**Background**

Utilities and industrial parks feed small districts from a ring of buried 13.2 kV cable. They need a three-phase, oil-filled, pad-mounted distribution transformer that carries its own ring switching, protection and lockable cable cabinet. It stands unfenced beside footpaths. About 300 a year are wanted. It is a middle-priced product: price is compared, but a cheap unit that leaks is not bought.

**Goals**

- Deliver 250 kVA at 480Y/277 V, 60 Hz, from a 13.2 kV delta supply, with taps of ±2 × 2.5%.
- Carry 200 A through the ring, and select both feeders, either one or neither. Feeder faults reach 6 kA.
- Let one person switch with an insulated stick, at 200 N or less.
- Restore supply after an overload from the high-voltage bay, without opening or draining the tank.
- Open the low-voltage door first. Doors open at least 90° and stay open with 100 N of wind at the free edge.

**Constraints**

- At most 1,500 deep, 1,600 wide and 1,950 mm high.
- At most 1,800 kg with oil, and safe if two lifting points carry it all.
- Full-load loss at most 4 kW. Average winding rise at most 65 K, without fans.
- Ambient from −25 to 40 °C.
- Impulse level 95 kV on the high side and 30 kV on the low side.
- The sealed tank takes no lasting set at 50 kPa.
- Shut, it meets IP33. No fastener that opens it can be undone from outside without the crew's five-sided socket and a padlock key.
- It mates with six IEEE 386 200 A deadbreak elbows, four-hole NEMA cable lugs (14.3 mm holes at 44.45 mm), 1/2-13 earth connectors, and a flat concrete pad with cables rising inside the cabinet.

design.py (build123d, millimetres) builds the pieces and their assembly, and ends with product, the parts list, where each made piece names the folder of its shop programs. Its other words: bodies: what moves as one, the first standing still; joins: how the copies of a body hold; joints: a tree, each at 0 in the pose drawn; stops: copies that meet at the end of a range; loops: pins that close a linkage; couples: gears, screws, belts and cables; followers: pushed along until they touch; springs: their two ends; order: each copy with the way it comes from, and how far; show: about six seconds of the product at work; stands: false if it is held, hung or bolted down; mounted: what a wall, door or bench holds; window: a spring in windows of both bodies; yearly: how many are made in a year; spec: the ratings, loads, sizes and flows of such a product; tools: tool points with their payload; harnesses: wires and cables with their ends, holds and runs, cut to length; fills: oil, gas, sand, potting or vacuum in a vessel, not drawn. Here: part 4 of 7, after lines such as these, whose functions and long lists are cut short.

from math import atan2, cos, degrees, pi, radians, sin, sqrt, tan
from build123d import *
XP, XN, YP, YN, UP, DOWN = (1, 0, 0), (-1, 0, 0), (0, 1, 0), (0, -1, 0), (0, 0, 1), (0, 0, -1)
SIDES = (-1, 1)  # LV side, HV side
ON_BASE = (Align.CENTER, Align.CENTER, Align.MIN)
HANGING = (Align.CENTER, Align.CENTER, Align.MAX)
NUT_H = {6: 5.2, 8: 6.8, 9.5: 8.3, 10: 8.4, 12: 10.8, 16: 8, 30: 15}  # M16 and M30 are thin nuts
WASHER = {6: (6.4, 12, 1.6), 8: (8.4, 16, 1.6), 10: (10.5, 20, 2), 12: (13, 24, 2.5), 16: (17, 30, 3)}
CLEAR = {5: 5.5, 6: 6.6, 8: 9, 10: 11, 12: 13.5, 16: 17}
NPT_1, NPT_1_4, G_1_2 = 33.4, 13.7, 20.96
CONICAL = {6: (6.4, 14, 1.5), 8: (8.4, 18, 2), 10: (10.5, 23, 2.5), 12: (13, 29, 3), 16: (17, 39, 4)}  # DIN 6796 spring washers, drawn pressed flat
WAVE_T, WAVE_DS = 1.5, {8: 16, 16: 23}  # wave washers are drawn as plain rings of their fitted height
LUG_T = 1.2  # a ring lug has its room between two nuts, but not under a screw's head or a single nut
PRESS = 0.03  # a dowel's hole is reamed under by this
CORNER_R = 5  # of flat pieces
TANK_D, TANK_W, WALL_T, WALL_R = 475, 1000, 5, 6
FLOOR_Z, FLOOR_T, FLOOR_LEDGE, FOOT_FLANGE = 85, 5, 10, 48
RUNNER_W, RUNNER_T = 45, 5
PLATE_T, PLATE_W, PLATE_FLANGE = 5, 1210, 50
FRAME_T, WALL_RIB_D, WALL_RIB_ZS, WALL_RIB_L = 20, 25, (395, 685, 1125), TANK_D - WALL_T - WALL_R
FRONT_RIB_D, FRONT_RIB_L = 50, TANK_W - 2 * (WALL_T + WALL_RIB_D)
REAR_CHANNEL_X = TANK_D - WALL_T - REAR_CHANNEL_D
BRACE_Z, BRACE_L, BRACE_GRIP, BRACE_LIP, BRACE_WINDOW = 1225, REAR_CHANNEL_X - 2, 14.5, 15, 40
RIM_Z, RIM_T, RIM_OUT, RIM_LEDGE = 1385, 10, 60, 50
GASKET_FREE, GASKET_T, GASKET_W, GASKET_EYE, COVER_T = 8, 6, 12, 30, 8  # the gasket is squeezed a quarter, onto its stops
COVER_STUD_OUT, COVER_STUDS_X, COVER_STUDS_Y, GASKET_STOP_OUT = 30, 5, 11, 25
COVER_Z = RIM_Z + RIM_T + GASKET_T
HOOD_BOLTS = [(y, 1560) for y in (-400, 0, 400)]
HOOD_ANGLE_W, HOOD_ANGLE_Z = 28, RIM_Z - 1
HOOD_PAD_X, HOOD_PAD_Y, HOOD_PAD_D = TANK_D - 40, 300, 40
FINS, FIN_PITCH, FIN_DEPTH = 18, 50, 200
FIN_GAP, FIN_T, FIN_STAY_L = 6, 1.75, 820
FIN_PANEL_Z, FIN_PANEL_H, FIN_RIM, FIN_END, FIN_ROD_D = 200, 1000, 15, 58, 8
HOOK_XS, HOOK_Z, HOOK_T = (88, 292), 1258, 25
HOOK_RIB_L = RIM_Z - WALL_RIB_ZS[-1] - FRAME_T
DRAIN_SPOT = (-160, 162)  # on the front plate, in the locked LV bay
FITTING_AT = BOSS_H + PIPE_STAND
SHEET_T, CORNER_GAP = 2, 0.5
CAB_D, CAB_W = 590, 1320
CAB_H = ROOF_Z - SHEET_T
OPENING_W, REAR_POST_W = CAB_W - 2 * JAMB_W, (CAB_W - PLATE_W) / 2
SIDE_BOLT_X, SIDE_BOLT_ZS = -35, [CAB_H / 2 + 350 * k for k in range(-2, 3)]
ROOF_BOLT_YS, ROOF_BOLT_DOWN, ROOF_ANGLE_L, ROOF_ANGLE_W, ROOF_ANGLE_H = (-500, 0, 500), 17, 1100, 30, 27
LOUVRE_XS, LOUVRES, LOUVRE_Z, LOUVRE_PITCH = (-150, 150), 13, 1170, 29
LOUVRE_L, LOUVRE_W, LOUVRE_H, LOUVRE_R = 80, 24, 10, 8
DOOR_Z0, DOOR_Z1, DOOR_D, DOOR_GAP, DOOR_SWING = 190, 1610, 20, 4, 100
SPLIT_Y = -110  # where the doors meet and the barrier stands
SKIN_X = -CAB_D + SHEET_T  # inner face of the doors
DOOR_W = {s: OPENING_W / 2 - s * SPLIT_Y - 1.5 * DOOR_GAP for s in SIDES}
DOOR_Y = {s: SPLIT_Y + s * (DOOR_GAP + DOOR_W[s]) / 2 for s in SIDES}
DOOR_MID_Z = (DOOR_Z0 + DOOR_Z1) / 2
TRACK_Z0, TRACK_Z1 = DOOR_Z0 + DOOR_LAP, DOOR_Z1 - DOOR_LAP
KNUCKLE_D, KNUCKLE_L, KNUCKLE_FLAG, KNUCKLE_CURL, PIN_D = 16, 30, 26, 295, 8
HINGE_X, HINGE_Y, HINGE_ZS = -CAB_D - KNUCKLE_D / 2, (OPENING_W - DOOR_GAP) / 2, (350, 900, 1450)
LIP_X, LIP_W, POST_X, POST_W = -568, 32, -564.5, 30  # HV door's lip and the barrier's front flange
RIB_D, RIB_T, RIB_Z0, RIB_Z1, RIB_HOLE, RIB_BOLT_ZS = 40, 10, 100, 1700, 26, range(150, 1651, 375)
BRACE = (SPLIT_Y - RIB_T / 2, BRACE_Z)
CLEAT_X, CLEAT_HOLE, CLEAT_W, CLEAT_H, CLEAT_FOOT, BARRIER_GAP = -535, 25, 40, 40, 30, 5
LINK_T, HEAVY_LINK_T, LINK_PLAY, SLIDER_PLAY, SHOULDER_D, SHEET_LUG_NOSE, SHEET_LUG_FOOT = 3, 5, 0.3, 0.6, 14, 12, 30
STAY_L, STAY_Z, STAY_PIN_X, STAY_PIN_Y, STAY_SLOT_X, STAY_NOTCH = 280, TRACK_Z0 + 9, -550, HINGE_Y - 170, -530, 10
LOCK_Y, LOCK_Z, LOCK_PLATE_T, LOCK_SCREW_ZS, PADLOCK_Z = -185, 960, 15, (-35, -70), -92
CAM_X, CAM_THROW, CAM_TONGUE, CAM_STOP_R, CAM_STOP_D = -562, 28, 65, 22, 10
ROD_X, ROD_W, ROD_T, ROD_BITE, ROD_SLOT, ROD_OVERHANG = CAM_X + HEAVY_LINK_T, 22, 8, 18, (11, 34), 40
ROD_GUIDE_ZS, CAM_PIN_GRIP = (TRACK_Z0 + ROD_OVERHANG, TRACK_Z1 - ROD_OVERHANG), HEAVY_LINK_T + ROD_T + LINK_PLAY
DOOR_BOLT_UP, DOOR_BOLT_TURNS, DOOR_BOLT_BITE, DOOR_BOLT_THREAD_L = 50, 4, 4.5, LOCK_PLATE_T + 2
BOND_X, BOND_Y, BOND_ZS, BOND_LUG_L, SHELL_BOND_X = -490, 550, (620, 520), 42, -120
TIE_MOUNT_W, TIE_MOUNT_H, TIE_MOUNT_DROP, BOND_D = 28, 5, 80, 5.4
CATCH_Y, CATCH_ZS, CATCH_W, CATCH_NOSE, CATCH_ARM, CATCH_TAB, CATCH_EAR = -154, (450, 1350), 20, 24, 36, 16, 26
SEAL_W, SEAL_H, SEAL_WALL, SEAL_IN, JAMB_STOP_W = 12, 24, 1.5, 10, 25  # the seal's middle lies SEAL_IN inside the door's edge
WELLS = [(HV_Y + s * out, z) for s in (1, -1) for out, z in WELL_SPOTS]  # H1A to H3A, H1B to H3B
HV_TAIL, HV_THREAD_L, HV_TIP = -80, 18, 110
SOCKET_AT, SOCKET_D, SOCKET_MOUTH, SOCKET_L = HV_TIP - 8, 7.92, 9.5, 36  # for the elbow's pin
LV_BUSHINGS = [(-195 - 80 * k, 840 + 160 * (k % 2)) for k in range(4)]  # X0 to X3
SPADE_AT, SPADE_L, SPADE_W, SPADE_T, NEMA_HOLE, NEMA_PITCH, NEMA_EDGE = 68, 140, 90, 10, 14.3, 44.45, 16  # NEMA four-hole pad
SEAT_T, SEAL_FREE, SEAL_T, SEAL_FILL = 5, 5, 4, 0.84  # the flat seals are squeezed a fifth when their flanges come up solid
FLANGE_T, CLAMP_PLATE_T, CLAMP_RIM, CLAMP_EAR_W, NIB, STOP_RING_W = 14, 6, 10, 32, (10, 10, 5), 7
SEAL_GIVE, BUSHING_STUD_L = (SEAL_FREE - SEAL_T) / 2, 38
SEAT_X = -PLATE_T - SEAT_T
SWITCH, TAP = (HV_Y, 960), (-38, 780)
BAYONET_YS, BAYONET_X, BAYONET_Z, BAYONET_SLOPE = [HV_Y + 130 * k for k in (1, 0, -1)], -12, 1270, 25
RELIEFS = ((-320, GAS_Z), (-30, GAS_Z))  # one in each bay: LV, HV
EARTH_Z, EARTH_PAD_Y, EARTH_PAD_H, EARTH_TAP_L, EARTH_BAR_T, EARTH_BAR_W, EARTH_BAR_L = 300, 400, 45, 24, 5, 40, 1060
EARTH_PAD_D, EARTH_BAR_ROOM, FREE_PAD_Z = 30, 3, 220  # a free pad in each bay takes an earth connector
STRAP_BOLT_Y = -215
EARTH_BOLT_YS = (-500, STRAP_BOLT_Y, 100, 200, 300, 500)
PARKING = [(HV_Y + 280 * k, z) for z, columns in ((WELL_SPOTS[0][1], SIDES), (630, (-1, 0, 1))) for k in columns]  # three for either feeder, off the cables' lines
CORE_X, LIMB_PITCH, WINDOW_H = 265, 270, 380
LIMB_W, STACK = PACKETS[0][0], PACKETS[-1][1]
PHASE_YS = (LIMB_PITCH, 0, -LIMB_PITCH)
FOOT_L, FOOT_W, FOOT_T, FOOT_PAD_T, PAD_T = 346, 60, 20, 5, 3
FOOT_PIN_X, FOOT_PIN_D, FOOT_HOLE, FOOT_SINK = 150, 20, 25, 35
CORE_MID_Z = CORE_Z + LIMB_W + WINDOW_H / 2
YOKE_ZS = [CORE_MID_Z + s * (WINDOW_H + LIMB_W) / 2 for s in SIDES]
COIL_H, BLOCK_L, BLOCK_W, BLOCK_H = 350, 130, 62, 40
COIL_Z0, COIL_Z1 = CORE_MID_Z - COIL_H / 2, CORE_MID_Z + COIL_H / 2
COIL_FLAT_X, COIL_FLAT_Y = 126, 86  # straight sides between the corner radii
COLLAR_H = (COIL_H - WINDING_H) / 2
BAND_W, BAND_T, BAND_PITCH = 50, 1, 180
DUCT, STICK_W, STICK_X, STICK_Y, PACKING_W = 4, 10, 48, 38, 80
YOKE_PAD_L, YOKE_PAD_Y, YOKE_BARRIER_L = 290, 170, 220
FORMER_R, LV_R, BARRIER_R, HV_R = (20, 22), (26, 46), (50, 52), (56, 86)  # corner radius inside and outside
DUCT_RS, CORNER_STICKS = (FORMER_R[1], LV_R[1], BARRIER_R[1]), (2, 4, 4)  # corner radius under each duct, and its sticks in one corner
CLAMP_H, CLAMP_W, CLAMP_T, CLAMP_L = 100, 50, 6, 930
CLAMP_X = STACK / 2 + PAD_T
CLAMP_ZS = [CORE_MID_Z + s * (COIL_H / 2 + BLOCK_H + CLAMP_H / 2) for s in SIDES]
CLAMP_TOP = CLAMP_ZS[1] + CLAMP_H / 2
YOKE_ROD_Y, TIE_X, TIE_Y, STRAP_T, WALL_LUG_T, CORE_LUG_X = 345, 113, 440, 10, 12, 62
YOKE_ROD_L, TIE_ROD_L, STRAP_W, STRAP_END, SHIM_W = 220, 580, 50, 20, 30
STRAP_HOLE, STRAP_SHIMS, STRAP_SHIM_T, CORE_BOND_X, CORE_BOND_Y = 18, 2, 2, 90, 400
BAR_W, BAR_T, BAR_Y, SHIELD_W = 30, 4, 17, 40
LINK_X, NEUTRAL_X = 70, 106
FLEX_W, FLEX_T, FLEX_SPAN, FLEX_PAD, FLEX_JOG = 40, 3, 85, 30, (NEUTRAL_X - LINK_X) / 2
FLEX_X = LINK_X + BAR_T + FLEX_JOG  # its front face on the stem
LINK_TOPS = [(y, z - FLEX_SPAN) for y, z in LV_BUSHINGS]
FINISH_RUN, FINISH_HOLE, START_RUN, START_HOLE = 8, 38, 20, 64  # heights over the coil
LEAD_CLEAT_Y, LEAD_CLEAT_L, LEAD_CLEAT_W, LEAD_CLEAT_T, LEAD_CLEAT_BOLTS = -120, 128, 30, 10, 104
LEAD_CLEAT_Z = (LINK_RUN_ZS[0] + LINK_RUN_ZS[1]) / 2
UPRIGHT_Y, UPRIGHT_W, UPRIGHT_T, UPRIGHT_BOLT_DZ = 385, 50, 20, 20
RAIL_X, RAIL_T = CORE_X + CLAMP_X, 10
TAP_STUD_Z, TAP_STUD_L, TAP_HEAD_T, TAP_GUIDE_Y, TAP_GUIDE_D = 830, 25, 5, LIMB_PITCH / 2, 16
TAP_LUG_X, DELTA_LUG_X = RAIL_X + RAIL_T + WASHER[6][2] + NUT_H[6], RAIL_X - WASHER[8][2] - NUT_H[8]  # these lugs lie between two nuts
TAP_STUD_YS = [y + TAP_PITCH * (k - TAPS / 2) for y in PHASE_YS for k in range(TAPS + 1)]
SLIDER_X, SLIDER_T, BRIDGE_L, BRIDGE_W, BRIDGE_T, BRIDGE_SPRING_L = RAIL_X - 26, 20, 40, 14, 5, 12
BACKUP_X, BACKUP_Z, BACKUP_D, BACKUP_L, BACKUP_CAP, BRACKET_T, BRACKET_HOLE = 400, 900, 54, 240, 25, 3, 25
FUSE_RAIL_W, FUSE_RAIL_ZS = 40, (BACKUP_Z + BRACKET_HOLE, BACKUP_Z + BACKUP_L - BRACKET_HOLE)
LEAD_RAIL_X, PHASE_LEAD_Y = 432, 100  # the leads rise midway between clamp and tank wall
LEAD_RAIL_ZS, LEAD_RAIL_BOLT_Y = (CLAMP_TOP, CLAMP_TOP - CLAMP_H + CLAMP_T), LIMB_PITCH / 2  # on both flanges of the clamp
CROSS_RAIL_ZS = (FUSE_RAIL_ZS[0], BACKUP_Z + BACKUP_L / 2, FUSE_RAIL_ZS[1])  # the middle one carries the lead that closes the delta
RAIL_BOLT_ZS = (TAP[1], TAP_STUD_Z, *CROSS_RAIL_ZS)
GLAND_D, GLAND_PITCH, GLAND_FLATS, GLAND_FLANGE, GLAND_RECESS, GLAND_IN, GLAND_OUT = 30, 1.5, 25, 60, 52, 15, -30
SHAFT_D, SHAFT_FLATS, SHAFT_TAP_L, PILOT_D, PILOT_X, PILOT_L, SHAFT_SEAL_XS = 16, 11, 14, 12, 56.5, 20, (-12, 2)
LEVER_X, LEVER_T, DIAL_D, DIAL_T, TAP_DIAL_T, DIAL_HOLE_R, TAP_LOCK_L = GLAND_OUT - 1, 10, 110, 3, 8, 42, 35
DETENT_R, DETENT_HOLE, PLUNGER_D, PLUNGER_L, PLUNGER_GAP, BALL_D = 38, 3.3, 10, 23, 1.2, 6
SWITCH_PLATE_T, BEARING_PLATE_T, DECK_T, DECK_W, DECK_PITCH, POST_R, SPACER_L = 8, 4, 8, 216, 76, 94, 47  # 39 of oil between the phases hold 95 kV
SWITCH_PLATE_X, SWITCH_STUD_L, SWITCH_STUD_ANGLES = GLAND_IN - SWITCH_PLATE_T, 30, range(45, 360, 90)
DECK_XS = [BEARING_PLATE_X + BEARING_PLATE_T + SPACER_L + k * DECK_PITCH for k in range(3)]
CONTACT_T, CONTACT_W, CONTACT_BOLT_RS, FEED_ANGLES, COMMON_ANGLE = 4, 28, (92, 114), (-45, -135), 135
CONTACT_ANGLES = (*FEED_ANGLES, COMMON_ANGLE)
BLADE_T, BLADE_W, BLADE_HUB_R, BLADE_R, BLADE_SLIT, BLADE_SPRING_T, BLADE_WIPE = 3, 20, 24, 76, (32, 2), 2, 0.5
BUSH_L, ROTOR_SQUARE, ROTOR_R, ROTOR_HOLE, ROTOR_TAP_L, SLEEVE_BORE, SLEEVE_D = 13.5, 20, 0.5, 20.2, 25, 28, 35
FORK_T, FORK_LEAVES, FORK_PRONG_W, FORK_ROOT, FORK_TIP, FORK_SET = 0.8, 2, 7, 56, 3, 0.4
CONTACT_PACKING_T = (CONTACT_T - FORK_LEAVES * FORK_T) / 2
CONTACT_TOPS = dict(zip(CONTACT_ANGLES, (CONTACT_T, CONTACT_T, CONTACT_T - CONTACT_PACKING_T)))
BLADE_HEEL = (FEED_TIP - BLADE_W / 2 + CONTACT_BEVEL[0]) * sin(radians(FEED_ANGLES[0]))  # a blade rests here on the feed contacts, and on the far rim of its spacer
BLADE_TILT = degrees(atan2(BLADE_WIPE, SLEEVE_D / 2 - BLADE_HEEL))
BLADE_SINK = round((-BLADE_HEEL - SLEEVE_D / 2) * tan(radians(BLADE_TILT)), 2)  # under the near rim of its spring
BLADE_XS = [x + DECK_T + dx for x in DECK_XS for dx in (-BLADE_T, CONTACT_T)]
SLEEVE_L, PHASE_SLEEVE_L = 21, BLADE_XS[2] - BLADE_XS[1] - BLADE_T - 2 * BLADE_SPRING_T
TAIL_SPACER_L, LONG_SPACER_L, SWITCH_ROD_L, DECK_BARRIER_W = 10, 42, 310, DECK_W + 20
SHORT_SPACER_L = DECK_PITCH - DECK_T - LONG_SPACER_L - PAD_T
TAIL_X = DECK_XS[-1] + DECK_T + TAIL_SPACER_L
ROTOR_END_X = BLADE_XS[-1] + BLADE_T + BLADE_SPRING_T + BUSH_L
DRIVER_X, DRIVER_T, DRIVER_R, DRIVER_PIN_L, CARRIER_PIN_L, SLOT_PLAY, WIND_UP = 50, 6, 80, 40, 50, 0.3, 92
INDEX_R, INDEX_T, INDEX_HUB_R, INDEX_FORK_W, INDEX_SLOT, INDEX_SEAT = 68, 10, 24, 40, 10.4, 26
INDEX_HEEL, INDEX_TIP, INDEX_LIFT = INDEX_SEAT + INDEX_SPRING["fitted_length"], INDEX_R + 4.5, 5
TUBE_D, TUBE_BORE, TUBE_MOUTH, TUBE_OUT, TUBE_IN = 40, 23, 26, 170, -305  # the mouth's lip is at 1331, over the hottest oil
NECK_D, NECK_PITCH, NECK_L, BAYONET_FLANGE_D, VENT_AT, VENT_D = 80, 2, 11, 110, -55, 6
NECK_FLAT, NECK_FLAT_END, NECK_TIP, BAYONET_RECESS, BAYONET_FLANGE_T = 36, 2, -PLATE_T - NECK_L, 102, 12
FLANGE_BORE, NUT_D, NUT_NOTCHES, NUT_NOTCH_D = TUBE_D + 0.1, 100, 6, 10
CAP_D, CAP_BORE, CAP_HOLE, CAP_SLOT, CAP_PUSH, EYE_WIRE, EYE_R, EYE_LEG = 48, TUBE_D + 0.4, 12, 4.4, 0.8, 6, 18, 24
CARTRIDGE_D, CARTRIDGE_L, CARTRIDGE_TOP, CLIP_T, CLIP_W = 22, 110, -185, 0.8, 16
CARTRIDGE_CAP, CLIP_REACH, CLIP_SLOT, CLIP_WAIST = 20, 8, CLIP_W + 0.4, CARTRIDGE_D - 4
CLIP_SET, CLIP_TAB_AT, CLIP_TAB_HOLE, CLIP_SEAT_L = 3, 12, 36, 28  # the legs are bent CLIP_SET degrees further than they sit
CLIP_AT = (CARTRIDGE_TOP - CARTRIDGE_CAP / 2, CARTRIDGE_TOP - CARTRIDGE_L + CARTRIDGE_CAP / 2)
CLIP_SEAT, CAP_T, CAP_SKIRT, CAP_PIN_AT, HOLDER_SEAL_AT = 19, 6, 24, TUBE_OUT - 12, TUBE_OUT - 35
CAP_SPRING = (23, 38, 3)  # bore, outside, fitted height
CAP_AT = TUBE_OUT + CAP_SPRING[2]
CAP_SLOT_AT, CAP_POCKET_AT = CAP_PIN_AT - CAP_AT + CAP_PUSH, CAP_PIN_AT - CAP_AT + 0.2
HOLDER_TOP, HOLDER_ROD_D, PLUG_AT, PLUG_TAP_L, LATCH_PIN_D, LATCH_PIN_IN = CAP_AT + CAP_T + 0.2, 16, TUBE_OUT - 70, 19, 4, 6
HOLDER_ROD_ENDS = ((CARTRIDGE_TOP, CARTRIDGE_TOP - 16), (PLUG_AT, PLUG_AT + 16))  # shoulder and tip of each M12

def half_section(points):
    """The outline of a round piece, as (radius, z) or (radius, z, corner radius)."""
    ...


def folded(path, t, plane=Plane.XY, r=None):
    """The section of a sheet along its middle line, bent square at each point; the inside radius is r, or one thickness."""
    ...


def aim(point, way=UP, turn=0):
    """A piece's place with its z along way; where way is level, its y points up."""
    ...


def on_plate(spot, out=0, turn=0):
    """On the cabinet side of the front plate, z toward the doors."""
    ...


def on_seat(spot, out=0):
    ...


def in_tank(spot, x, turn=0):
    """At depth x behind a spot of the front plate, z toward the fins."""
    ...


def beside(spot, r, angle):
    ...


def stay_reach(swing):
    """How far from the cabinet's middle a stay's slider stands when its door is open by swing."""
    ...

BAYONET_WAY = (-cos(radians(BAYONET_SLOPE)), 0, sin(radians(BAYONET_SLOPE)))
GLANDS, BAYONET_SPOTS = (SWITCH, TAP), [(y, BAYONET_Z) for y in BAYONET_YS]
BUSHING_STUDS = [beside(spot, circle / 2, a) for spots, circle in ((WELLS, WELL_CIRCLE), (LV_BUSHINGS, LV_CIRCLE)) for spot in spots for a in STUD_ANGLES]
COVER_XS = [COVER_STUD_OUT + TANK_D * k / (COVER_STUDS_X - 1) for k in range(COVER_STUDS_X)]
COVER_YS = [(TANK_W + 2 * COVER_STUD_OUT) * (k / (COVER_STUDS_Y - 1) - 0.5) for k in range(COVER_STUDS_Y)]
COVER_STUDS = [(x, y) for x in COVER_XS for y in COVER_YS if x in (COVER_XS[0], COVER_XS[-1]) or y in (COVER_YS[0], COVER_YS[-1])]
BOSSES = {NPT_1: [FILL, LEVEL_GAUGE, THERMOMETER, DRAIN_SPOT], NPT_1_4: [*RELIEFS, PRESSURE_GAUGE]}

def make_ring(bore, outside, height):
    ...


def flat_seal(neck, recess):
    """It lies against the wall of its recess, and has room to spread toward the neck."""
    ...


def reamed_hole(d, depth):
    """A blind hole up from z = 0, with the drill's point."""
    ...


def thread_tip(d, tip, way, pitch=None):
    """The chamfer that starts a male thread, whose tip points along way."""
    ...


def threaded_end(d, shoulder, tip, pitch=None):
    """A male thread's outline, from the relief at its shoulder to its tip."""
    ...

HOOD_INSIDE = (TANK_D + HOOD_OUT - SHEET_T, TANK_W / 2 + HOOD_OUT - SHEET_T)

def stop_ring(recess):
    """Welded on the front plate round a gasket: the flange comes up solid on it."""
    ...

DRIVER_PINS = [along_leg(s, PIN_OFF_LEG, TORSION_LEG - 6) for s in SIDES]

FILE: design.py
# ---------------------------------------------------------------- bayonet fuses

def make_bayonet_flange():
    """M80 x 2 neck through the wall, keyed by its flat; the tube is bonded into its sloping bore."""
    r, top = BAYONET_FLANGE_D / 2, SEAL_T + BAYONET_FLANGE_T
    with BuildPart() as flange:
        revolve(half_section([(0, top), (r - 3, top), (r, top - 3), (r, SEAL_T), (NECK_D / 2, SEAL_T), *thread_tip(NECK_D, NECK_TIP, -1, NECK_PITCH), (0, NECK_TIP)]))
        with Locations((0, NECK_FLAT, NECK_FLAT_END)):
            Box(NECK_D, NECK_D, NECK_D, align=(Align.CENTER, Align.MIN, Align.MAX), mode=Mode.SUBTRACT)
        with Locations(Pos(0, 0, -PLATE_T - BAYONET_X) * Rot(X=-BAYONET_SLOPE)):
            Hole(FLANGE_BORE / 2)
    return flange.part


def make_bayonet_gasket():
    return flat_seal(NECK_D, BAYONET_RECESS)


def make_bayonet_stop_ring():
    return stop_ring(BAYONET_RECESS)


def make_bayonet_nut():
    with BuildPart() as nut:
        Cylinder(NUT_D / 2, NECK_L - 1, align=ON_BASE)
        Hole(NECK_D / 2)
        with PolarLocations(NUT_D / 2, NUT_NOTCHES):  # for a hook spanner
            Hole(NUT_NOTCH_D / 2)
    return nut.part


def make_bayonet_tube():
    """Slots on both sides let each clip reach the cartridge; a vent lies above the cold oil. The mouth leads the O-ring in, and the pins' seats are blind."""
    seat = reamed_hole(LATCH_PIN_D - PRESS, LATCH_PIN_IN)
    with BuildPart() as tube:
        with Locations((0, 0, TUBE_OUT)):
            Cylinder(TUBE_D / 2, TUBE_OUT - TUBE_IN, align=HANGING)
            CounterSinkHole(TUBE_BORE / 2, TUBE_MOUTH / 2, counter_sink_angle=90)
        with BuildSketch(*[Plane.XY.offset(z) for z in CLIP_AT]):
            Rectangle(TUBE_D + 2, TUBE_D + 2)
            Rectangle(2 * TUBE_D, CLIP_WAIST, mode=Mode.SUBTRACT)
        extrude(amount=CLIP_SLOT / 2, both=True, mode=Mode.SUBTRACT)
        with Locations(*[(CLIP_SEAT + TUBE_D / 2, 0, z) for z in CLIP_AT]):
            Box(TUBE_D, TUBE_D, CLIP_SEAT_L, mode=Mode.SUBTRACT)
        with Locations(*[aim((0, 0, z), XP) for z in CLIP_AT], aim((0, 0, VENT_AT), YP)):  # M6, M6, vent
            Cylinder(VENT_D / 2, TUBE_D, align=ON_BASE, mode=Mode.SUBTRACT)
        with Locations(*[aim((s * TUBE_D / 2, 0, CAP_PIN_AT), (-s, 0, 0)) for s in SIDES]):
            add(seat, mode=Mode.SUBTRACT)
    return tube.part


def clip_leaf(layer):
    """The U of a fuse clip, or of the layer over it. The inner legs are drawn 0.2 into the cartridge's cap."""
    out = (layer + 0.5) * CLIP_T
    x, y = CARTRIDGE_D / 2 - 0.2 + out, CLIP_SEAT + out
    with BuildPart() as leaf:
        extrude(folded([(-x, -CLIP_REACH), (-x, y), (x, y), (x, -CLIP_REACH)], CLIP_T, r=(3 + layer) * CLIP_T), CLIP_W / 2, both=True)
        with Locations(aim((0, y, 0), YP)):
            Hole(CLEAR[6] / 2)
    return leaf.part


def make_bayonet_clip():
    """The cap spreads each leg by 1.2 in all. The lead is bolted to the tab, metal on metal."""
    y = CLIP_SEAT + CLIP_T / 2
    with BuildPart() as clip:
        extrude(folded([(y, CLIP_W / 2), (y, CLIP_TAB_AT), (CLIP_TAB_HOLE + CLIP_W / 2, CLIP_TAB_AT)], CLIP_T, Plane.YZ, r=2 * CLIP_T), CLIP_W / 2, both=True)
        fillet(clip.edges().filter_by(Axis.Z).group_by(Axis.Y)[-1], CORNER_R)
        with Locations((0, CLIP_TAB_HOLE, CLIP_TAB_AT)):
            Hole(CLEAR[6] / 2)
        add(clip_leaf(0))
    return clip.part


def make_clip_spring():
    """Backs the clip, and keeps its force in hot oil: together they press with 70 N a leg."""
    return clip_leaf(1)


def make_holder_rod():
    """Insulates the cartridge from the plug."""
    lower, upper = HOLDER_ROD_ENDS
    r = HOLDER_ROD_D / 2
    with BuildPart() as rod:
        revolve(half_section([(0, lower[1]), *threaded_end(12, *lower)[::-1], (r, lower[0]), (r, upper[0]), *threaded_end(12, *upper), (0, upper[1])]))
    return rod.part


def make_holder_plug():
    """Seals the tube's mouth with an O-ring; M12 for the rod, and a spigot with an M6 on which the cap turns."""
    r, spigot, seal, shoulder, top = TUBE_BORE / 2 - 0.15, CAP_HOLE / 2 - 0.1, HOLDER_SEAL_AT, CAP_AT - CAP_PUSH, HOLDER_TOP
    with BuildPart() as plug:
        revolve(half_section([(0, PLUG_AT), (9, PLUG_AT), (r, PLUG_AT + 8), (r, seal - 2), (9, seal - 2), (9, seal + 2), (r, seal + 2), (r, shoulder),
                              (spigot, shoulder), (spigot, top), (0, top)]))
        for z, d in ((PLUG_AT, 12), (top, 6)):
            with Locations((0, 0, z)):
                Hole(d / 2, PLUG_TAP_L)
    return plug.part


def make_holder_cap():
    """Two quarter-turn slots latch on the tube's pins; a wave washer between the tube's mouth and its floor, z = 0,
    holds the pins in a pocket at each slot's end, so that it turns only when it is pushed in."""
    bore, outside, pin, half = CAP_BORE / 2, CAP_D / 2, CAP_SLOT_AT, CAP_SLOT / 2
    groove = half_section([(bore - 1, pin - half), (outside + 1, pin - half), (outside + 1, pin + half), (bore - 1, pin + half)])
    with BuildPart() as cap:
        revolve(half_section([(CAP_HOLE / 2, 0), (bore, 0), (bore, -CAP_SKIRT), (outside, -CAP_SKIRT), (outside, CAP_T - 2), (outside - 2, CAP_T), (CAP_HOLE / 2, CAP_T)]))
        for start in (90, 270):
            revolve(groove.rotate(Axis.Z, start), Axis.Z, 90, mode=Mode.SUBTRACT)
        for plane, middle in ((Plane.XZ, -CAP_SKIRT), (Plane.YZ, (pin + CAP_POCKET_AT) / 2)):  # entries, pockets
            with BuildSketch(plane):
                SlotCenterPoint((0, middle), (0, pin), CAP_SLOT)
            extrude(amount=TUBE_D, both=True, mode=Mode.SUBTRACT)
    return cap.part


def make_cap_wave_washer():
    return make_ring(*CAP_SPRING)


def make_holder_eye():
    """A loop of wire for the hot stick."""
    r, leg = EYE_R, EYE_LEG
    with BuildPart() as eye:
        with BuildLine(Plane.YZ):
            Line((-r, 0), (-r, leg))
            ThreePointArc((-r, leg), (0, leg + r), (r, leg))
            Line((r, leg), (r, 0))
        with BuildSketch():
            with Locations((0, -r)):
                Circle(EYE_WIRE / 2)
        sweep()
    return eye.part


def make_fuse_cartridge():
    """The tapers of its caps spread the clips."""
    r, end, cap = CARTRIDGE_D / 2, -CARTRIDGE_L, CARTRIDGE_CAP
    with BuildPart() as cartridge:
        revolve(half_section([(0, end), (r - 2, end), (r, end + 5), (r, end + cap), (r - 2, end + cap + 5), (r - 2, -cap - 5), (r, -cap), (r, -5), (r - 2, 0), (0, 0)]))
        Hole(6, PLUG_TAP_L)
    return cartridge.part


# ---------------------------------------------------------------- where the copies stand

def outward(side):
    return YP if side > 0 else YN


def on_bayonet(y, along=0):
    return aim((BAYONET_X, y, BAYONET_Z), BAYONET_WAY) * Pos(Z=along)


def about_switch(x, r, angle):
    return in_tank(beside(SWITCH, r, angle), x)


def knuckle_place(side, z, on_door):
    """The jamb's knuckle lies under the washer and the door's over it, each with its flag on its own sheet."""
    height = z + WASHER[8][2] + KNUCKLE_L / 2 if on_door else z - KNUCKLE_L / 2
    return Pos(HINGE_X, side * HINGE_Y, height) * Rot(X=180 * (on_door == (side > 0)))


def blade_place(x, is_rear):
    """The two of a pair face each other."""
    heel = Pos(0, BLADE_HEEL, BLADE_T)
    return (aim((x + BLADE_T, *SWITCH), XN) if is_rear else in_tank(SWITCH, x)) * heel * Rot(X=BLADE_TILT) * heel.inverse()


LOCK = (LOCK_Y, LOCK_Z)
DOOR_BOLT = (LOCK_Y, LOCK_Z + DOOR_BOLT_UP)
DETENT = beside(TAP, DETENT_R, 180)
CAM_PINS = [(LOCK_Y, LOCK_Z + s * CAM_THROW) for s in SIDES]
CATCHES = [(CATCH_Y, z) for z in CATCH_ZS]
HINGES = [(s, z) for s in SIDES for z in HINGE_ZS]
DRAIN = on_plate(DRAIN_SPOT)
CLAMP_PLATE_AT = SEAL_T + FLANGE_T
LINK_XS = (NEUTRAL_X, LINK_X, LINK_X, LINK_X)
LINK_BOLTS = [(NEUTRAL_X, (y + BAR_Y, COIL_Z1 + START_HOLE)) for y in PHASE_YS] + [(LINK_X, (y - BAR_Y, COIL_Z1 + FINISH_HOLE)) for y in PHASE_YS]
CLEAT_BOLTS = [(LEAD_CLEAT_Y, LEAD_CLEAT_Z + s * LEAD_CLEAT_BOLTS / 2) for s in SIDES]
YOKE_RODS = [(s * YOKE_ROD_Y, z) for z in CLAMP_ZS for s in SIDES]
TIE_RODS = [(CORE_X + a * TIE_X, b * TIE_Y) for a in SIDES for b in SIDES]
TIE_FOOT_Z, TIE_HEAD_Z = CLAMP_ZS[0] + CLAMP_H / 2 - CLAMP_T, CLAMP_TOP + STRAP_T + CONICAL[12][2]

UPRIGHT_BOLTS = [(a * UPRIGHT_Y, CLAMP_ZS[1] + b * UPRIGHT_BOLT_DZ) for a in SIDES for b in SIDES]
RAIL_BOLTS = [(s * UPRIGHT_Y, z) for z in RAIL_BOLT_ZS for s in SIDES]
BRACKET_BOLTS = [(y, z) for z in FUSE_RAIL_ZS for y in PHASE_YS]
FUSE_ENDS = [aim((BACKUP_X, y, z), way) for z, way in ((BACKUP_Z, UP), (BACKUP_Z + BACKUP_L, DOWN)) for y in PHASE_YS]
STICKS = [((s * (COIL_FLAT_X / 2 + r), t * STICK_Y), (s, 0, 0)) if front else ((t * STICK_X, s * (COIL_FLAT_Y / 2 + r)), (0, s, 0))
          for r in DUCT_RS for front in (True, False) for s in SIDES for t in SIDES]
COIL_CORNERS = [Pos(CORE_X + a * COIL_FLAT_X / 2, b * COIL_FLAT_Y / 2, COIL_Z0) * Rot(Z=degrees(atan2(b, a))) for a in SIDES for b in SIDES]
ROUND_CORNERS = [(duct, corner * Rot(Z=90 / n * (k - (n - 1) / 2)) * Pos(r)) for duct, (r, n) in enumerate(zip(DUCT_RS, CORNER_STICKS)) for corner in COIL_CORNERS for k in range(n)]
POST_ANGLES = range(0, 360, 90)
INDEX_ENDS = [(PILOT_X + INDEX_T / 2, SWITCH[0], SWITCH[1] - r) for r in (INDEX_SEAT, INDEX_HEEL)]  # of the index spring
BRIDGE_X = RAIL_X - TAP_HEAD_T - BRIDGE_T
CLIPS = [on_bayonet(y, z) * Rot(Z=-90) * Rot(Y=turn) for y in BAYONET_YS for z, turn in zip(CLIP_AT, (0, 180))]  # their tabs are on the edges away from each other

PLACES = {
    # Tank
    "Base channel": [Pos((TANK_D - FLOOR_T) / 2, y, (FLOOR_Z - FLOOR_T) / 2) * Rot(Z=turn) for y, turn in ((-LIMB_PITCH, -90), (LIMB_PITCH, 90), (-RUNNER_T / 2, 90))],
    "Wall rib": [Pos(WALL_RIB_L / 2, s * ((TANK_W - WALL_RIB_D) / 2 - WALL_T), z) for s in SIDES for z in WALL_RIB_ZS],
    "Front rib": [Pos(FRONT_RIB_D / 2, 0, z) for z in WALL_RIB_ZS],
    "Brace hook": [Pos(0, *BRACE) * Rot(X=90 * s) for s in SIDES],
    "Brace washer": [aim((x, *BRACE), XN) for x in (FRONT_RIB_D - BRACE_LIP, REAR_CHANNEL_X)],
    "Brace nut": [aim((x - WASHER[12][2], *BRACE), XN) for x in (FRONT_RIB_D - BRACE_LIP, REAR_CHANNEL_X)],  # both are set in thread lock
    "Fin rod": [aim((TANK_D + FIN_DEPTH - FIN_ROD_D / 2, 0, FIN_PANEL_Z + FIN_PANEL_H / 2 + s * (FIN_PANEL_H / 2 - FIN_RIM + FIN_ROD_D / 2)), YP) for s in SIDES],
    "Fin stay": [Pos(TANK_D + FIN_DEPTH / 2, FIN_PITCH * (k - (FINS - 1) / 2), FIN_PANEL_Z + (FIN_PANEL_H - FIN_STAY_L) / 2) for k in range(FINS)],
    "Lifting hook": [aim((x, s * TANK_W / 2, HOOK_Z), (s, 0, 0)) for s in SIDES for x in HOOK_XS],
    "Hook rib": [Pos(x, s * ((TANK_W - WALL_RIB_D) / 2 - WALL_T), RIM_Z - HOOK_RIB_L) for s in SIDES for x in HOOK_XS],
    "Long gasket stop": [Pos(x, 0, RIM_Z + RIM_T) for x in (COVER_XS[0] - GASKET_STOP_OUT, COVER_XS[-1] + GASKET_STOP_OUT)],
    "Short gasket stop": [Pos(COVER_XS[2], s * (COVER_YS[-1] + GASKET_STOP_OUT), RIM_Z + RIM_T) * Rot(Z=90) for s in SIDES],
    "Cover stud": [Pos(*p, RIM_Z + RIM_T) for p in COVER_STUDS],
    "Cover nut": [Pos(*p, COVER_Z + COVER_T) for p in COVER_STUDS],
    "Hood pad": [Pos(HOOD_PAD_X, s * HOOD_PAD_Y, COVER_Z + COVER_T) for s in SIDES],
    "Hood side angle": [Pos((HOOD_INSIDE[0] - HOOD_ANGLE_W) / 2, s * HOOD_INSIDE[1], HOOD_ANGLE_Z) * Rot(Z=90 * s) for s in SIDES],
    "Hood bolt": [in_tank(p, SHEET_T) for p in HOOD_BOLTS],
    "Hood nut": [on_plate(p) for p in HOOD_BOLTS],
    "Large boss": [*map(on_plate, BOSSES[NPT_1])],
    "Small boss": [*map(on_plate, BOSSES[NPT_1_4])],
    **{name: [on_plate(p, FITTING_AT) for p in RELIEFS] for name in ("Relief valve", "Relief stem")},
    "Earth pad": [on_plate((s * EARTH_PAD_Y, z)) for z in (EARTH_Z, FREE_PAD_Z) for s in SIDES],
    "Earth pad bolt": [on_plate((s * EARTH_PAD_Y, EARTH_Z), EARTH_PAD_H + EARTH_BAR_T) for s in SIDES],
    "Earth bolt": [on_plate((y, EARTH_Z), EARTH_PAD_H + EARTH_BAR_T + BAR_T * (y == STRAP_BOLT_Y)) for y in EARTH_BOLT_YS],
    "Earth nut": [in_tank((y, EARTH_Z), -PLATE_T - EARTH_PAD_H) for y in EARTH_BOLT_YS],
    "Floor pin": [Pos(CORE_X + a * FOOT_PIN_X, b * LIMB_PITCH, FLOOR_Z) for a in SIDES for b in SIDES],
    "Wall lug": [Pos(CORE_X, s * TIE_Y, CLAMP_TOP - STRAP_SHIMS * STRAP_SHIM_T - WALL_LUG_T) * Rot(Z=90 - 90 * s) for s in SIDES],
    "Parking stand": [*map(on_plate, PARKING)],
    "Well seat": [*map(on_plate, WELLS)],
    "LV seat": [*map(on_plate, LV_BUSHINGS)],
    "Bushing stud": [*map(on_seat, BUSHING_STUDS)],
    "Gland stop ring": [in_tank(p, 0) for p in GLANDS],
    "Switch stud": [about_switch(0, POST_R, a) for a in SWITCH_STUD_ANGLES],
    # Cabinet
    "Side panel": [Pos(-CAB_D / 2, s * CAB_W / 2) * Rot(Z=90 + 90 * s) for s in SIDES],
    "Jamb": [Pos(-CAB_D, s * CAB_W / 2, CAB_H / 2) * Rot(X=90 + 90 * s) for s in SIDES],
    "Jamb stop": [Pos(DOOR_D - CAB_D, s * OPENING_W / 2, DOOR_MID_Z) * Rot(X=90 + 90 * s) for s in SIDES],
    "Rear post": [Pos(0, s * CAB_W / 2, CAB_H / 2) * Rot(Z=180) * Rot(X=90 - 90 * s) for s in SIDES],
    "Insect mesh": [aim((x - CAB_D / 2, s * (CAB_W / 2 - SHEET_T), LOUVRE_Z + ((LOUVRES - 1) * LOUVRE_PITCH + LOUVRE_W) / 2), outward(-s)) for s in SIDES for x in LOUVRE_XS],
    "Side bolt": [aim((SIDE_BOLT_X, s * (PLATE_W / 2 - PLATE_T), z), outward(-s)) for s in SIDES for z in SIDE_BOLT_ZS],
    "Side nut": [aim((SIDE_BOLT_X, s * (PLATE_W / 2 + SHEET_T), z), outward(s)) for s in SIDES for z in SIDE_BOLT_ZS],
    "Roof angle": [Pos(-CAB_D, 0, CAB_H) * Rot(Z=180), Pos(0, 0, CAB_H)],
    "Roof nut": [aim((x, y, CAB_H - ROOF_BOLT_DOWN), way) for x, way in ((-CAB_D - LINK_T, XN), (LINK_T, XP)) for y in ROOF_BOLT_YS],
    "Roof bolt": [aim((x, y, CAB_H - ROOF_BOLT_DOWN), way) for x, way in ((SKIN_X, XP), (-PLATE_T, XN)) for y in ROOF_BOLT_YS],
    "Rib bolt": [aim((-PLATE_T - RIB_HOLE, SPLIT_Y + SHEET_T, z), YP) for z in RIB_BOLT_ZS],
    "Barrier cleat": [Pos(CLEAT_X, SPLIT_Y + SHEET_T, z) * Rot(Y=turn) for z, turn in ((TRACK_Z0, 0), (TRACK_Z1, 180))],
    "Barrier bolt": [aim((CLEAT_X, SPLIT_Y, z), YN) for z in (TRACK_Z0 + CLEAT_HOLE, TRACK_Z1 - CLEAT_HOLE)],
    "Barrier bolt nut": [aim((CLEAT_X, SPLIT_Y + 2 * SHEET_T, z), YP) for z in (TRACK_Z0 + CLEAT_HOLE, TRACK_Z1 - CLEAT_HOLE)],
    # Doors
    "Door rib": [in_tank((DOOR_Y[s], DOOR_MID_Z), SKIN_X) for s in SIDES],
    "Upright door seal": [Pos(SKIN_X, DOOR_Y[s] + edge * (DOOR_W[s] / 2 - SEAL_IN), DOOR_MID_Z) for s, edge in ((-1, -1), (-1, 1), (1, 1))],
    **{name: [Pos(SKIN_X, DOOR_Y[s], z) * Rot(X=90) for z in (DOOR_Z0 + SEAL_IN, DOOR_Z1 - SEAL_IN)] for s, name in zip(SIDES, ("LV door seal", "HV door seal"))},
    "Hinge knuckle": [knuckle_place(s, z, on_door) for on_door in (False, True) for s, z in HINGES],
    "Hinge washer": [Pos(HINGE_X, s * HINGE_Y, z) for s, z in HINGES],
    "Hinge pin": [Pos(HINGE_X, s * HINGE_Y, z + WASHER[8][2] + KNUCKLE_L) for s, z in HINGES],
    "Stay lug": [Pos(STAY_PIN_X, s * STAY_PIN_Y, STAY_Z - LINK_T) for s in SIDES],
    "Stay": [Pos(STAY_PIN_X, s * STAY_PIN_Y, STAY_Z) * Rot(Z=degrees(atan2(s * (stay_reach(0) - STAY_PIN_Y), STAY_SLOT_X - STAY_PIN_X))) for s in SIDES],
    "Stay slider": [aim((STAY_SLOT_X, s * stay_reach(0), STAY_Z), DOWN) for s in SIDES],
    "Slider clip": [aim((STAY_SLOT_X, s * stay_reach(0), TRACK_Z0 - SHEET_T - SLIDER_PLAY), DOWN, 180) for s in SIDES],
    "Clevis pin": [aim((STAY_PIN_X, s * STAY_PIN_Y, STAY_Z + HEAVY_LINK_T), DOWN) for s in SIDES],
    "Cam pin": [in_tank(p, CAM_X) for p in CAM_PINS],
    "Rod guide": [in_tank((LOCK_Y, z), SKIN_X) for z in ROD_GUIDE_ZS],
    "Guide clip": [in_tank((LOCK_Y, z), ROD_X + ROD_T + LINK_PLAY) for z in ROD_GUIDE_ZS],
    "Lock screw": [in_tank((LOCK_Y, LOCK_Z + z), SKIN_X) for z in LOCK_SCREW_ZS],
    "Cam screw": [in_tank(LOCK, ROD_X + WASHER[6][2])],
    "Bond lug": [Pos(SKIN_X + BOND_LUG_L, s * BOND_Y, BOND_ZS[0]) for s in SIDES]
                + [Pos(x, s * (CAB_W / 2 - SHEET_T - BOND_LUG_L), z) * Rot(Z=-90 * s) for x, z in ((BOND_X, BOND_ZS[1]), (SHELL_BOND_X, EARTH_Z)) for s in SIDES]
                + [Pos(CORE_BOND_X, TANK_W / 2 - WALL_T - BOND_LUG_L, CLAMP_TOP - LINK_T) * Rot(Z=-90)],
    "Tie mount": [in_tank((s * BOND_Y, BOND_ZS[0] - TIE_MOUNT_DROP), SKIN_X) for s in SIDES]
                 + [aim((BOND_X, s * (CAB_W / 2 - SHEET_T), BOND_ZS[1] - TIE_MOUNT_DROP), outward(-s)) for s in SIDES],
    "Catch post": [aim((POST_X, *p), XN) for p in CATCHES],
    "Door catch": [aim((LIP_X, *p), XN) for p in CATCHES],
    "Catch washer": [aim((LIP_X - LINK_T, *p), XN) for p in CATCHES],
    "Catch clip": [aim((LIP_X - LINK_T - WAVE_T, *p), XN, 180) for p in CATCHES],
    # Core and coils
    "Core foot": [Pos(CORE_X, s * LIMB_PITCH, FLOOR_Z) for s in SIDES],
    "Foot pad": [Pos(CORE_X, s * LIMB_PITCH, FLOOR_Z + FOOT_T) for s in SIDES],
    "Foot bolt": [Pos(CORE_X + a * TIE_X, b * LIMB_PITCH, FLOOR_Z + FOOT_T + CLAMP_T) for a in SIDES for b in SIDES],
    "Yoke": [Pos(CORE_X, 0, z) * Rot(X=turn) for z, turn in zip(YOKE_ZS, (0, 180))],
    "Outer limb": [Pos(CORE_X, s * LIMB_PITCH, CORE_MID_Z) * Rot(X=90 - 90 * s) for s in SIDES],
    "Core clamp": [Pos(CORE_X + s * CLAMP_X, 0, z) * Rot(X=turn) * Rot(Z=90 - 90 * s) for z, turn in zip(CLAMP_ZS, (180, 0)) for s in SIDES],
    "Yoke pad": [aim((CORE_X + a * STACK / 2, b * YOKE_PAD_Y, z), (a, 0, 0)) for z in YOKE_ZS for a in SIDES for b in SIDES],
    "Yoke rod": [in_tank(p, CORE_X + YOKE_ROD_L / 2) for p in YOKE_RODS],
    **{name: [aim((CORE_X + a * (CLAMP_X + CLAMP_T + out), b * YOKE_ROD_Y, z), (a, 0, 0)) for z in CLAMP_ZS for a in SIDES for b in SIDES]
       for name, out in (("Yoke washer", 0), ("Yoke nut", CONICAL[12][2]))},
    "Tie rod": [Pos(*p, (TIE_FOOT_Z + TIE_HEAD_Z + TIE_ROD_L) / 2) for p in TIE_RODS],
    "Tie washer": [Pos(*p, CLAMP_TOP + STRAP_T) for p in TIE_RODS],  # these keep the coils pressed as the paper settles
    "Tie nut": [aim((*p, z), way) for z, way in ((TIE_FOOT_Z, DOWN), (TIE_HEAD_Z, UP)) for p in TIE_RODS],
    "Core strap": [Pos(CORE_X, s * TIE_Y, CLAMP_TOP) for s in SIDES],
    "Core lug": [Pos(CORE_X + a * CORE_LUG_X, b * TIE_Y, CLAMP_TOP + STRAP_T) for b in SIDES for a in SIDES],
    "Strap bolt": [Pos(CORE_X, s * TIE_Y, CLAMP_TOP + STRAP_T) for s in SIDES],
    "Strap shim": [Pos(CORE_X, s * TIE_Y, CLAMP_TOP - k * STRAP_SHIM_T) for s in SIDES for k in range(STRAP_SHIMS, 0, -1)],
    "Core bond screw": [Pos(CORE_X - TIE_X, CORE_BOND_Y, CLAMP_TOP)],
    "Coil block": [Pos(CORE_X + s * (CLAMP_X + 2), y, z) * Rot(X=turn) * Rot(Z=90 - 90 * s) for z, turn in ((COIL_Z0 - BLOCK_H, 0), (COIL_Z1 + BLOCK_H, 180)) for y in PHASE_YS for s in SIDES],
    **{name: [Pos(CORE_X, y, COIL_Z0) for y in PHASE_YS] for name in ("Coil former", "Coil barrier")},
    **{name: [Pos(CORE_X, y, COIL_Z0 + COLLAR_H) for y in PHASE_YS] for name in ("LV winding", "HV winding")},
    **{name: [Pos(CORE_X, y, z) for y in PHASE_YS for z in (COIL_Z0, COIL_Z1 - COLLAR_H)] for name in ("LV collar", "HV collar")},
    "Coil band": [Pos(CORE_X, y, CORE_MID_Z + (s * BAND_PITCH - BAND_W) / 2) for y in PHASE_YS for s in SIDES],
    "Limb packing": [aim((CORE_X, y, CORE_MID_Z), way) * Pos(Z=across / 2) for y in PHASE_YS for way, across in ((XN, STACK), (XP, STACK), (YN, LIMB_W), (YP, LIMB_W))],
    "Yoke barrier": [aim((CORE_X, b * LIMB_PITCH / 2, CORE_MID_Z + a * WINDOW_H / 2), way) for a, way in zip(SIDES, (UP, DOWN)) for b in SIDES],
    "Duct stick": [aim((CORE_X + dx, y + dy, CORE_MID_Z), way) for y in PHASE_YS for (dx, dy), way in STICKS],
    "Corner stick": [Pos(Y=y) * place for y in PHASE_YS for _, place in ROUND_CORNERS],
    "Bar shield": [aim((CORE_X - COIL_FLAT_X / 2 - BARRIER_R[1], y - BAR_Y + (SHIELD_W - BAR_W) / 2, CORE_MID_Z), XN) for y in PHASE_YS],
    "Phase barrier": [aim((CORE_X, s * (COIL_FLAT_Y / 2 + HV_R[1] + BAND_T), CORE_MID_Z), outward(s)) for s in SIDES],
    "Start bar": [Pos(CORE_X, y + BAR_Y, COIL_Z1) for y in PHASE_YS],
    "Finish bar": [Pos(CORE_X, y - BAR_Y, COIL_Z1) for y in PHASE_YS],
    "Link bolt": [in_tank(p, x + 2 * BAR_T) for x, p in LINK_BOLTS],
    "Link washer": [aim((x, *p), XN) for x, p in LINK_BOLTS],
    "Link nut": [aim((x - CONICAL[10][2], *p), XN) for x, p in LINK_BOLTS],
    "Lead cleat": [in_tank((LEAD_CLEAT_Y, LEAD_CLEAT_Z), x) for x in (LINK_X - LEAD_CLEAT_T, LINK_X + BAR_T)],
    "Cleat bolt": [aim((LINK_X - LEAD_CLEAT_T, *p), XN) for p in CLEAT_BOLTS],
    "Cleat nut": [in_tank(p, LINK_X + BAR_T + LEAD_CLEAT_T) for p in CLEAT_BOLTS],
    # Tap changer and back-up fuses
    "Upright": [in_tank((s * UPRIGHT_Y, CLAMP_ZS[1]), RAIL_X - UPRIGHT_T) for s in SIDES],
    "Upright bolt": [aim((RAIL_X - UPRIGHT_T, *p), XN) for p in UPRIGHT_BOLTS],
    "Upright nut": [in_tank(p, RAIL_X + CLAMP_T) for p in UPRIGHT_BOLTS],
    "Rail bolt": [aim((RAIL_X - UPRIGHT_T, *p), XN) for p in RAIL_BOLTS],
    "Rail nut": [in_tank(p, RAIL_X + RAIL_T) for p in RAIL_BOLTS],
    "Lead rail": [Pos(LEAD_RAIL_X, 0, z) for z in LEAD_RAIL_ZS],
    "Lead rail bolt": [Pos(CORE_X + TIE_X, s * LEAD_RAIL_BOLT_Y, z + RAIL_T) for z in LEAD_RAIL_ZS for s in SIDES],
    "Lead rail nut": [aim((CORE_X + TIE_X, s * LEAD_RAIL_BOLT_Y, z - CLAMP_T), DOWN) for z in LEAD_RAIL_ZS for s in SIDES],
    "Tap stud": [in_tank((y, TAP_STUD_Z), RAIL_X) for y in TAP_STUD_YS],
    "Tap nut": [in_tank((y, TAP_STUD_Z), RAIL_X + RAIL_T) for y in TAP_STUD_YS],
    "Tap lug nut": [in_tank((y, TAP_STUD_Z), TAP_LUG_X + LUG_T) for y in TAP_STUD_YS],
    "Slider guide": [in_tank((s * TAP_GUIDE_Y, TAP_STUD_Z), RAIL_X) for s in SIDES],
    "Guide nut": [in_tank((s * TAP_GUIDE_Y, TAP_STUD_Z), RAIL_X + RAIL_T) for s in SIDES],
    "Tap bridge": [in_tank((y, TAP_STUD_Z), BRIDGE_X) for y in PHASE_YS],
    "Bridge spring": [in_tank((y, TAP_STUD_Z), BRIDGE_X - BRIDGE_SPRING_L) for y in PHASE_YS],
    "Fuse rail": [in_tank((0, z), RAIL_X) for z in CROSS_RAIL_ZS],
    "Fuse bracket": FUSE_ENDS,
    "Bracket bolt": [in_tank(p, RAIL_X + RAIL_T + BRACKET_T) for p in BRACKET_BOLTS],
    "Bracket nut": [aim((RAIL_X, *p), XN) for p in BRACKET_BOLTS],
    "Delta lug nut": [aim((DELTA_LUG_X - LUG_T, *p), XN) * Rot(Z=30) for p in BRACKET_BOLTS[:3]],  # a flat faces the barrel of the lug
    "Backup fuse": FUSE_ENDS[:3],
    "Fuse screw": [end * aim((0, 0, -BRACKET_T), DOWN) for end in FUSE_ENDS],
    # Bushings
    **{name: [*map(on_seat, WELLS)] for name in ("HV bushing", "HV stem")},
    **{name: [*map(on_seat, LV_BUSHINGS)] for name in ("LV bushing", "LV stem")},
    "Contact socket": [on_seat(p, SOCKET_AT) for p in WELLS],
    "Well gasket": [on_seat(p, -SEAL_GIVE) for p in WELLS],
    "LV gasket": [on_seat(p, -SEAL_GIVE) for p in LV_BUSHINGS],
    "Well clamp": [on_seat(p, CLAMP_PLATE_AT) for p in WELLS],
    "Well nut": [in_tank(p, SEAT_X - HV_TAIL, 30 * (k % 3 > 0)) for k, p in enumerate(WELLS)],  # a flat faces the barrel of the lug
    "LV clamp": [on_seat(p, CLAMP_PLATE_AT) for p in LV_BUSHINGS],
    "Bushing nut": [on_seat(p, CLAMP_PLATE_AT + CLAMP_PLATE_T) for p in BUSHING_STUDS],
    "Flex connector": [aim((FLEX_X + FLEX_T / 2, *p), XP if x > FLEX_X else XN) for p, x in zip(LV_BUSHINGS, LINK_XS)],
    "Flex bolt": [in_tank(p, x + BAR_T + FLEX_T) for p, x in zip(LINK_TOPS, LINK_XS)],
    "Flex washer": [aim((x, *p), XN) for p, x in zip(LINK_TOPS, LINK_XS)],
    "Flex nut": [aim((x - CONICAL[10][2], *p), XN) for p, x in zip(LINK_TOPS, LINK_XS)],
    "Stem washer": [in_tank(p, FLEX_X + FLEX_T) for p in LV_BUSHINGS],
    "Stem nut": [in_tank(p, FLEX_X + dx) for dx in (-NUT_H[16], FLEX_T + CONICAL[16][2]) for p in LV_BUSHINGS] + [on_seat(p, SPADE_AT - NUT_H[16]) for p in LV_BUSHINGS],
    **{name: [on_seat(p, SPADE_AT) for p in LV_BUSHINGS] for name in ("Spade boss", "Spade")},
    # Glands, handles and switch
    "Gland": [in_tank(p, 0) for p in GLANDS],
    "Gland gasket": [in_tank(p, -SEAL_GIVE) for p in GLANDS],
    "Shaft seal": [in_tank(p, x) for p in GLANDS for x in SHAFT_SEAL_XS],
    "Gland nut": [on_plate(p, t) for p, t in zip(GLANDS, (DIAL_T, TAP_DIAL_T))],
    "Handle washer": [aim((LEVER_X - LEVER_T, *p), XN) for p in GLANDS],
    "Handle screw": [aim((LEVER_X - LEVER_T - WASHER[6][2], *p), XN) for p in GLANDS],
    "Driver pin": [in_tank(SWITCH, DRIVER_X + DRIVER_T - DRIVER_PIN_L) * Pos(*p) for p in DRIVER_PINS],
    "Switch rod": [aim((SWITCH_PLATE_X, *beside(SWITCH, POST_R, a)), XN) for a in POST_ANGLES],
    **{name: [about_switch(x, POST_R, a) for a in SWITCH_STUD_ANGLES] for name, x in (("Stud spacer", 0), ("Stud nut", GLAND_IN))},
    "Switch nut": [about_switch(TAIL_X + DECK_T + dx, POST_R, a) for dx in (0, NUT_H[10]) for a in POST_ANGLES],  # locked in pairs
    **{name: [about_switch(x, POST_R, a) for a in POST_ANGLES] for name, x in (("Frame spacer", GLAND_IN), ("Deck spacer", DECK_XS[0] - SPACER_L))},
    "Long spacer": [about_switch(x + DECK_T, POST_R, a) for x in DECK_XS[:-1] for a in POST_ANGLES],
    "Deck barrier": [in_tank(SWITCH, x + DECK_T + LONG_SPACER_L) for x in DECK_XS[:-1]],
    "Short spacer": [about_switch(x - SHORT_SPACER_L, POST_R, a) for x in DECK_XS[1:] for a in POST_ANGLES],
    "Tail spacer": [about_switch(TAIL_X - TAIL_SPACER_L, POST_R, a) for a in POST_ANGLES],
    "Switch deck": [in_tank(SWITCH, x) for x in DECK_XS],
    "Feed contact": [in_tank(SWITCH, x + DECK_T, a) for x in DECK_XS for a in FEED_ANGLES],
    "Contact packing": [in_tank(SWITCH, x + DECK_T, COMMON_ANGLE) for x in DECK_XS],
    "Common contact": [in_tank(SWITCH, x + DECK_T + CONTACT_PACKING_T + k * FORK_T, COMMON_ANGLE) for x in DECK_XS for k in range(FORK_LEAVES)],
    "Rotor bolt": [in_tank(SWITCH, ROTOR_END_X + LINK_T)],
    "Contact screw": [aim((x, *beside(SWITCH, CONTACT_BOLT_RS[0], a)), XN) for x in DECK_XS for a in CONTACT_ANGLES],
    "Terminal bolt washer": [aim((x, *beside(SWITCH, CONTACT_BOLT_RS[1], a)), XN) for x in DECK_XS for a in CONTACT_ANGLES],
    "Contact nut": [about_switch(x + DECK_T + CONTACT_TOPS[a], CONTACT_BOLT_RS[0], a) for x in DECK_XS for a in CONTACT_ANGLES],
    "Terminal nut": [about_switch(x + DECK_T + CONTACT_TOPS[a], CONTACT_BOLT_RS[1], a) for x in DECK_XS for a in CONTACT_ANGLES],
    "Switch blade": [blade_place(x, k % 2) for k, x in enumerate(BLADE_XS)],
    "Blade spacer": [in_tank(SWITCH, x + DECK_T + BLADE_WIPE) for x in DECK_XS],
    "Blade spring": [in_tank(SWITCH, x + (BLADE_T - BLADE_SINK if k % 2 else -BLADE_SPRING_T)) for k, x in enumerate(BLADE_XS)],
    "Phase sleeve": [in_tank(SWITCH, x - BLADE_SPRING_T - PHASE_SLEEVE_L) for x in BLADE_XS[2::2]],
    "Rotor bush": [in_tank(SWITCH, x) for x in (PILOT_X + INDEX_T, ROTOR_END_X - BUSH_L)],
    # Bayonet fuses
    **{name: [*map(on_plate, BAYONET_SPOTS)] for name in ("Bayonet flange", "Bayonet stop ring")},
    "Bayonet nut": [in_tank(p, 0) for p in BAYONET_SPOTS],
    **{name: [*map(on_bayonet, BAYONET_YS)] for name in ("Bayonet tube", "Holder rod", "Holder plug")},
    "Bayonet gasket": [on_plate(p, -SEAL_GIVE) for p in BAYONET_SPOTS],
    "Bayonet clip": CLIPS,
    "Clip spring": CLIPS,
    "Clip screw": [clip * aim((0, CLIP_SEAT + 2 * CLIP_T, 0), YP) for clip in CLIPS],
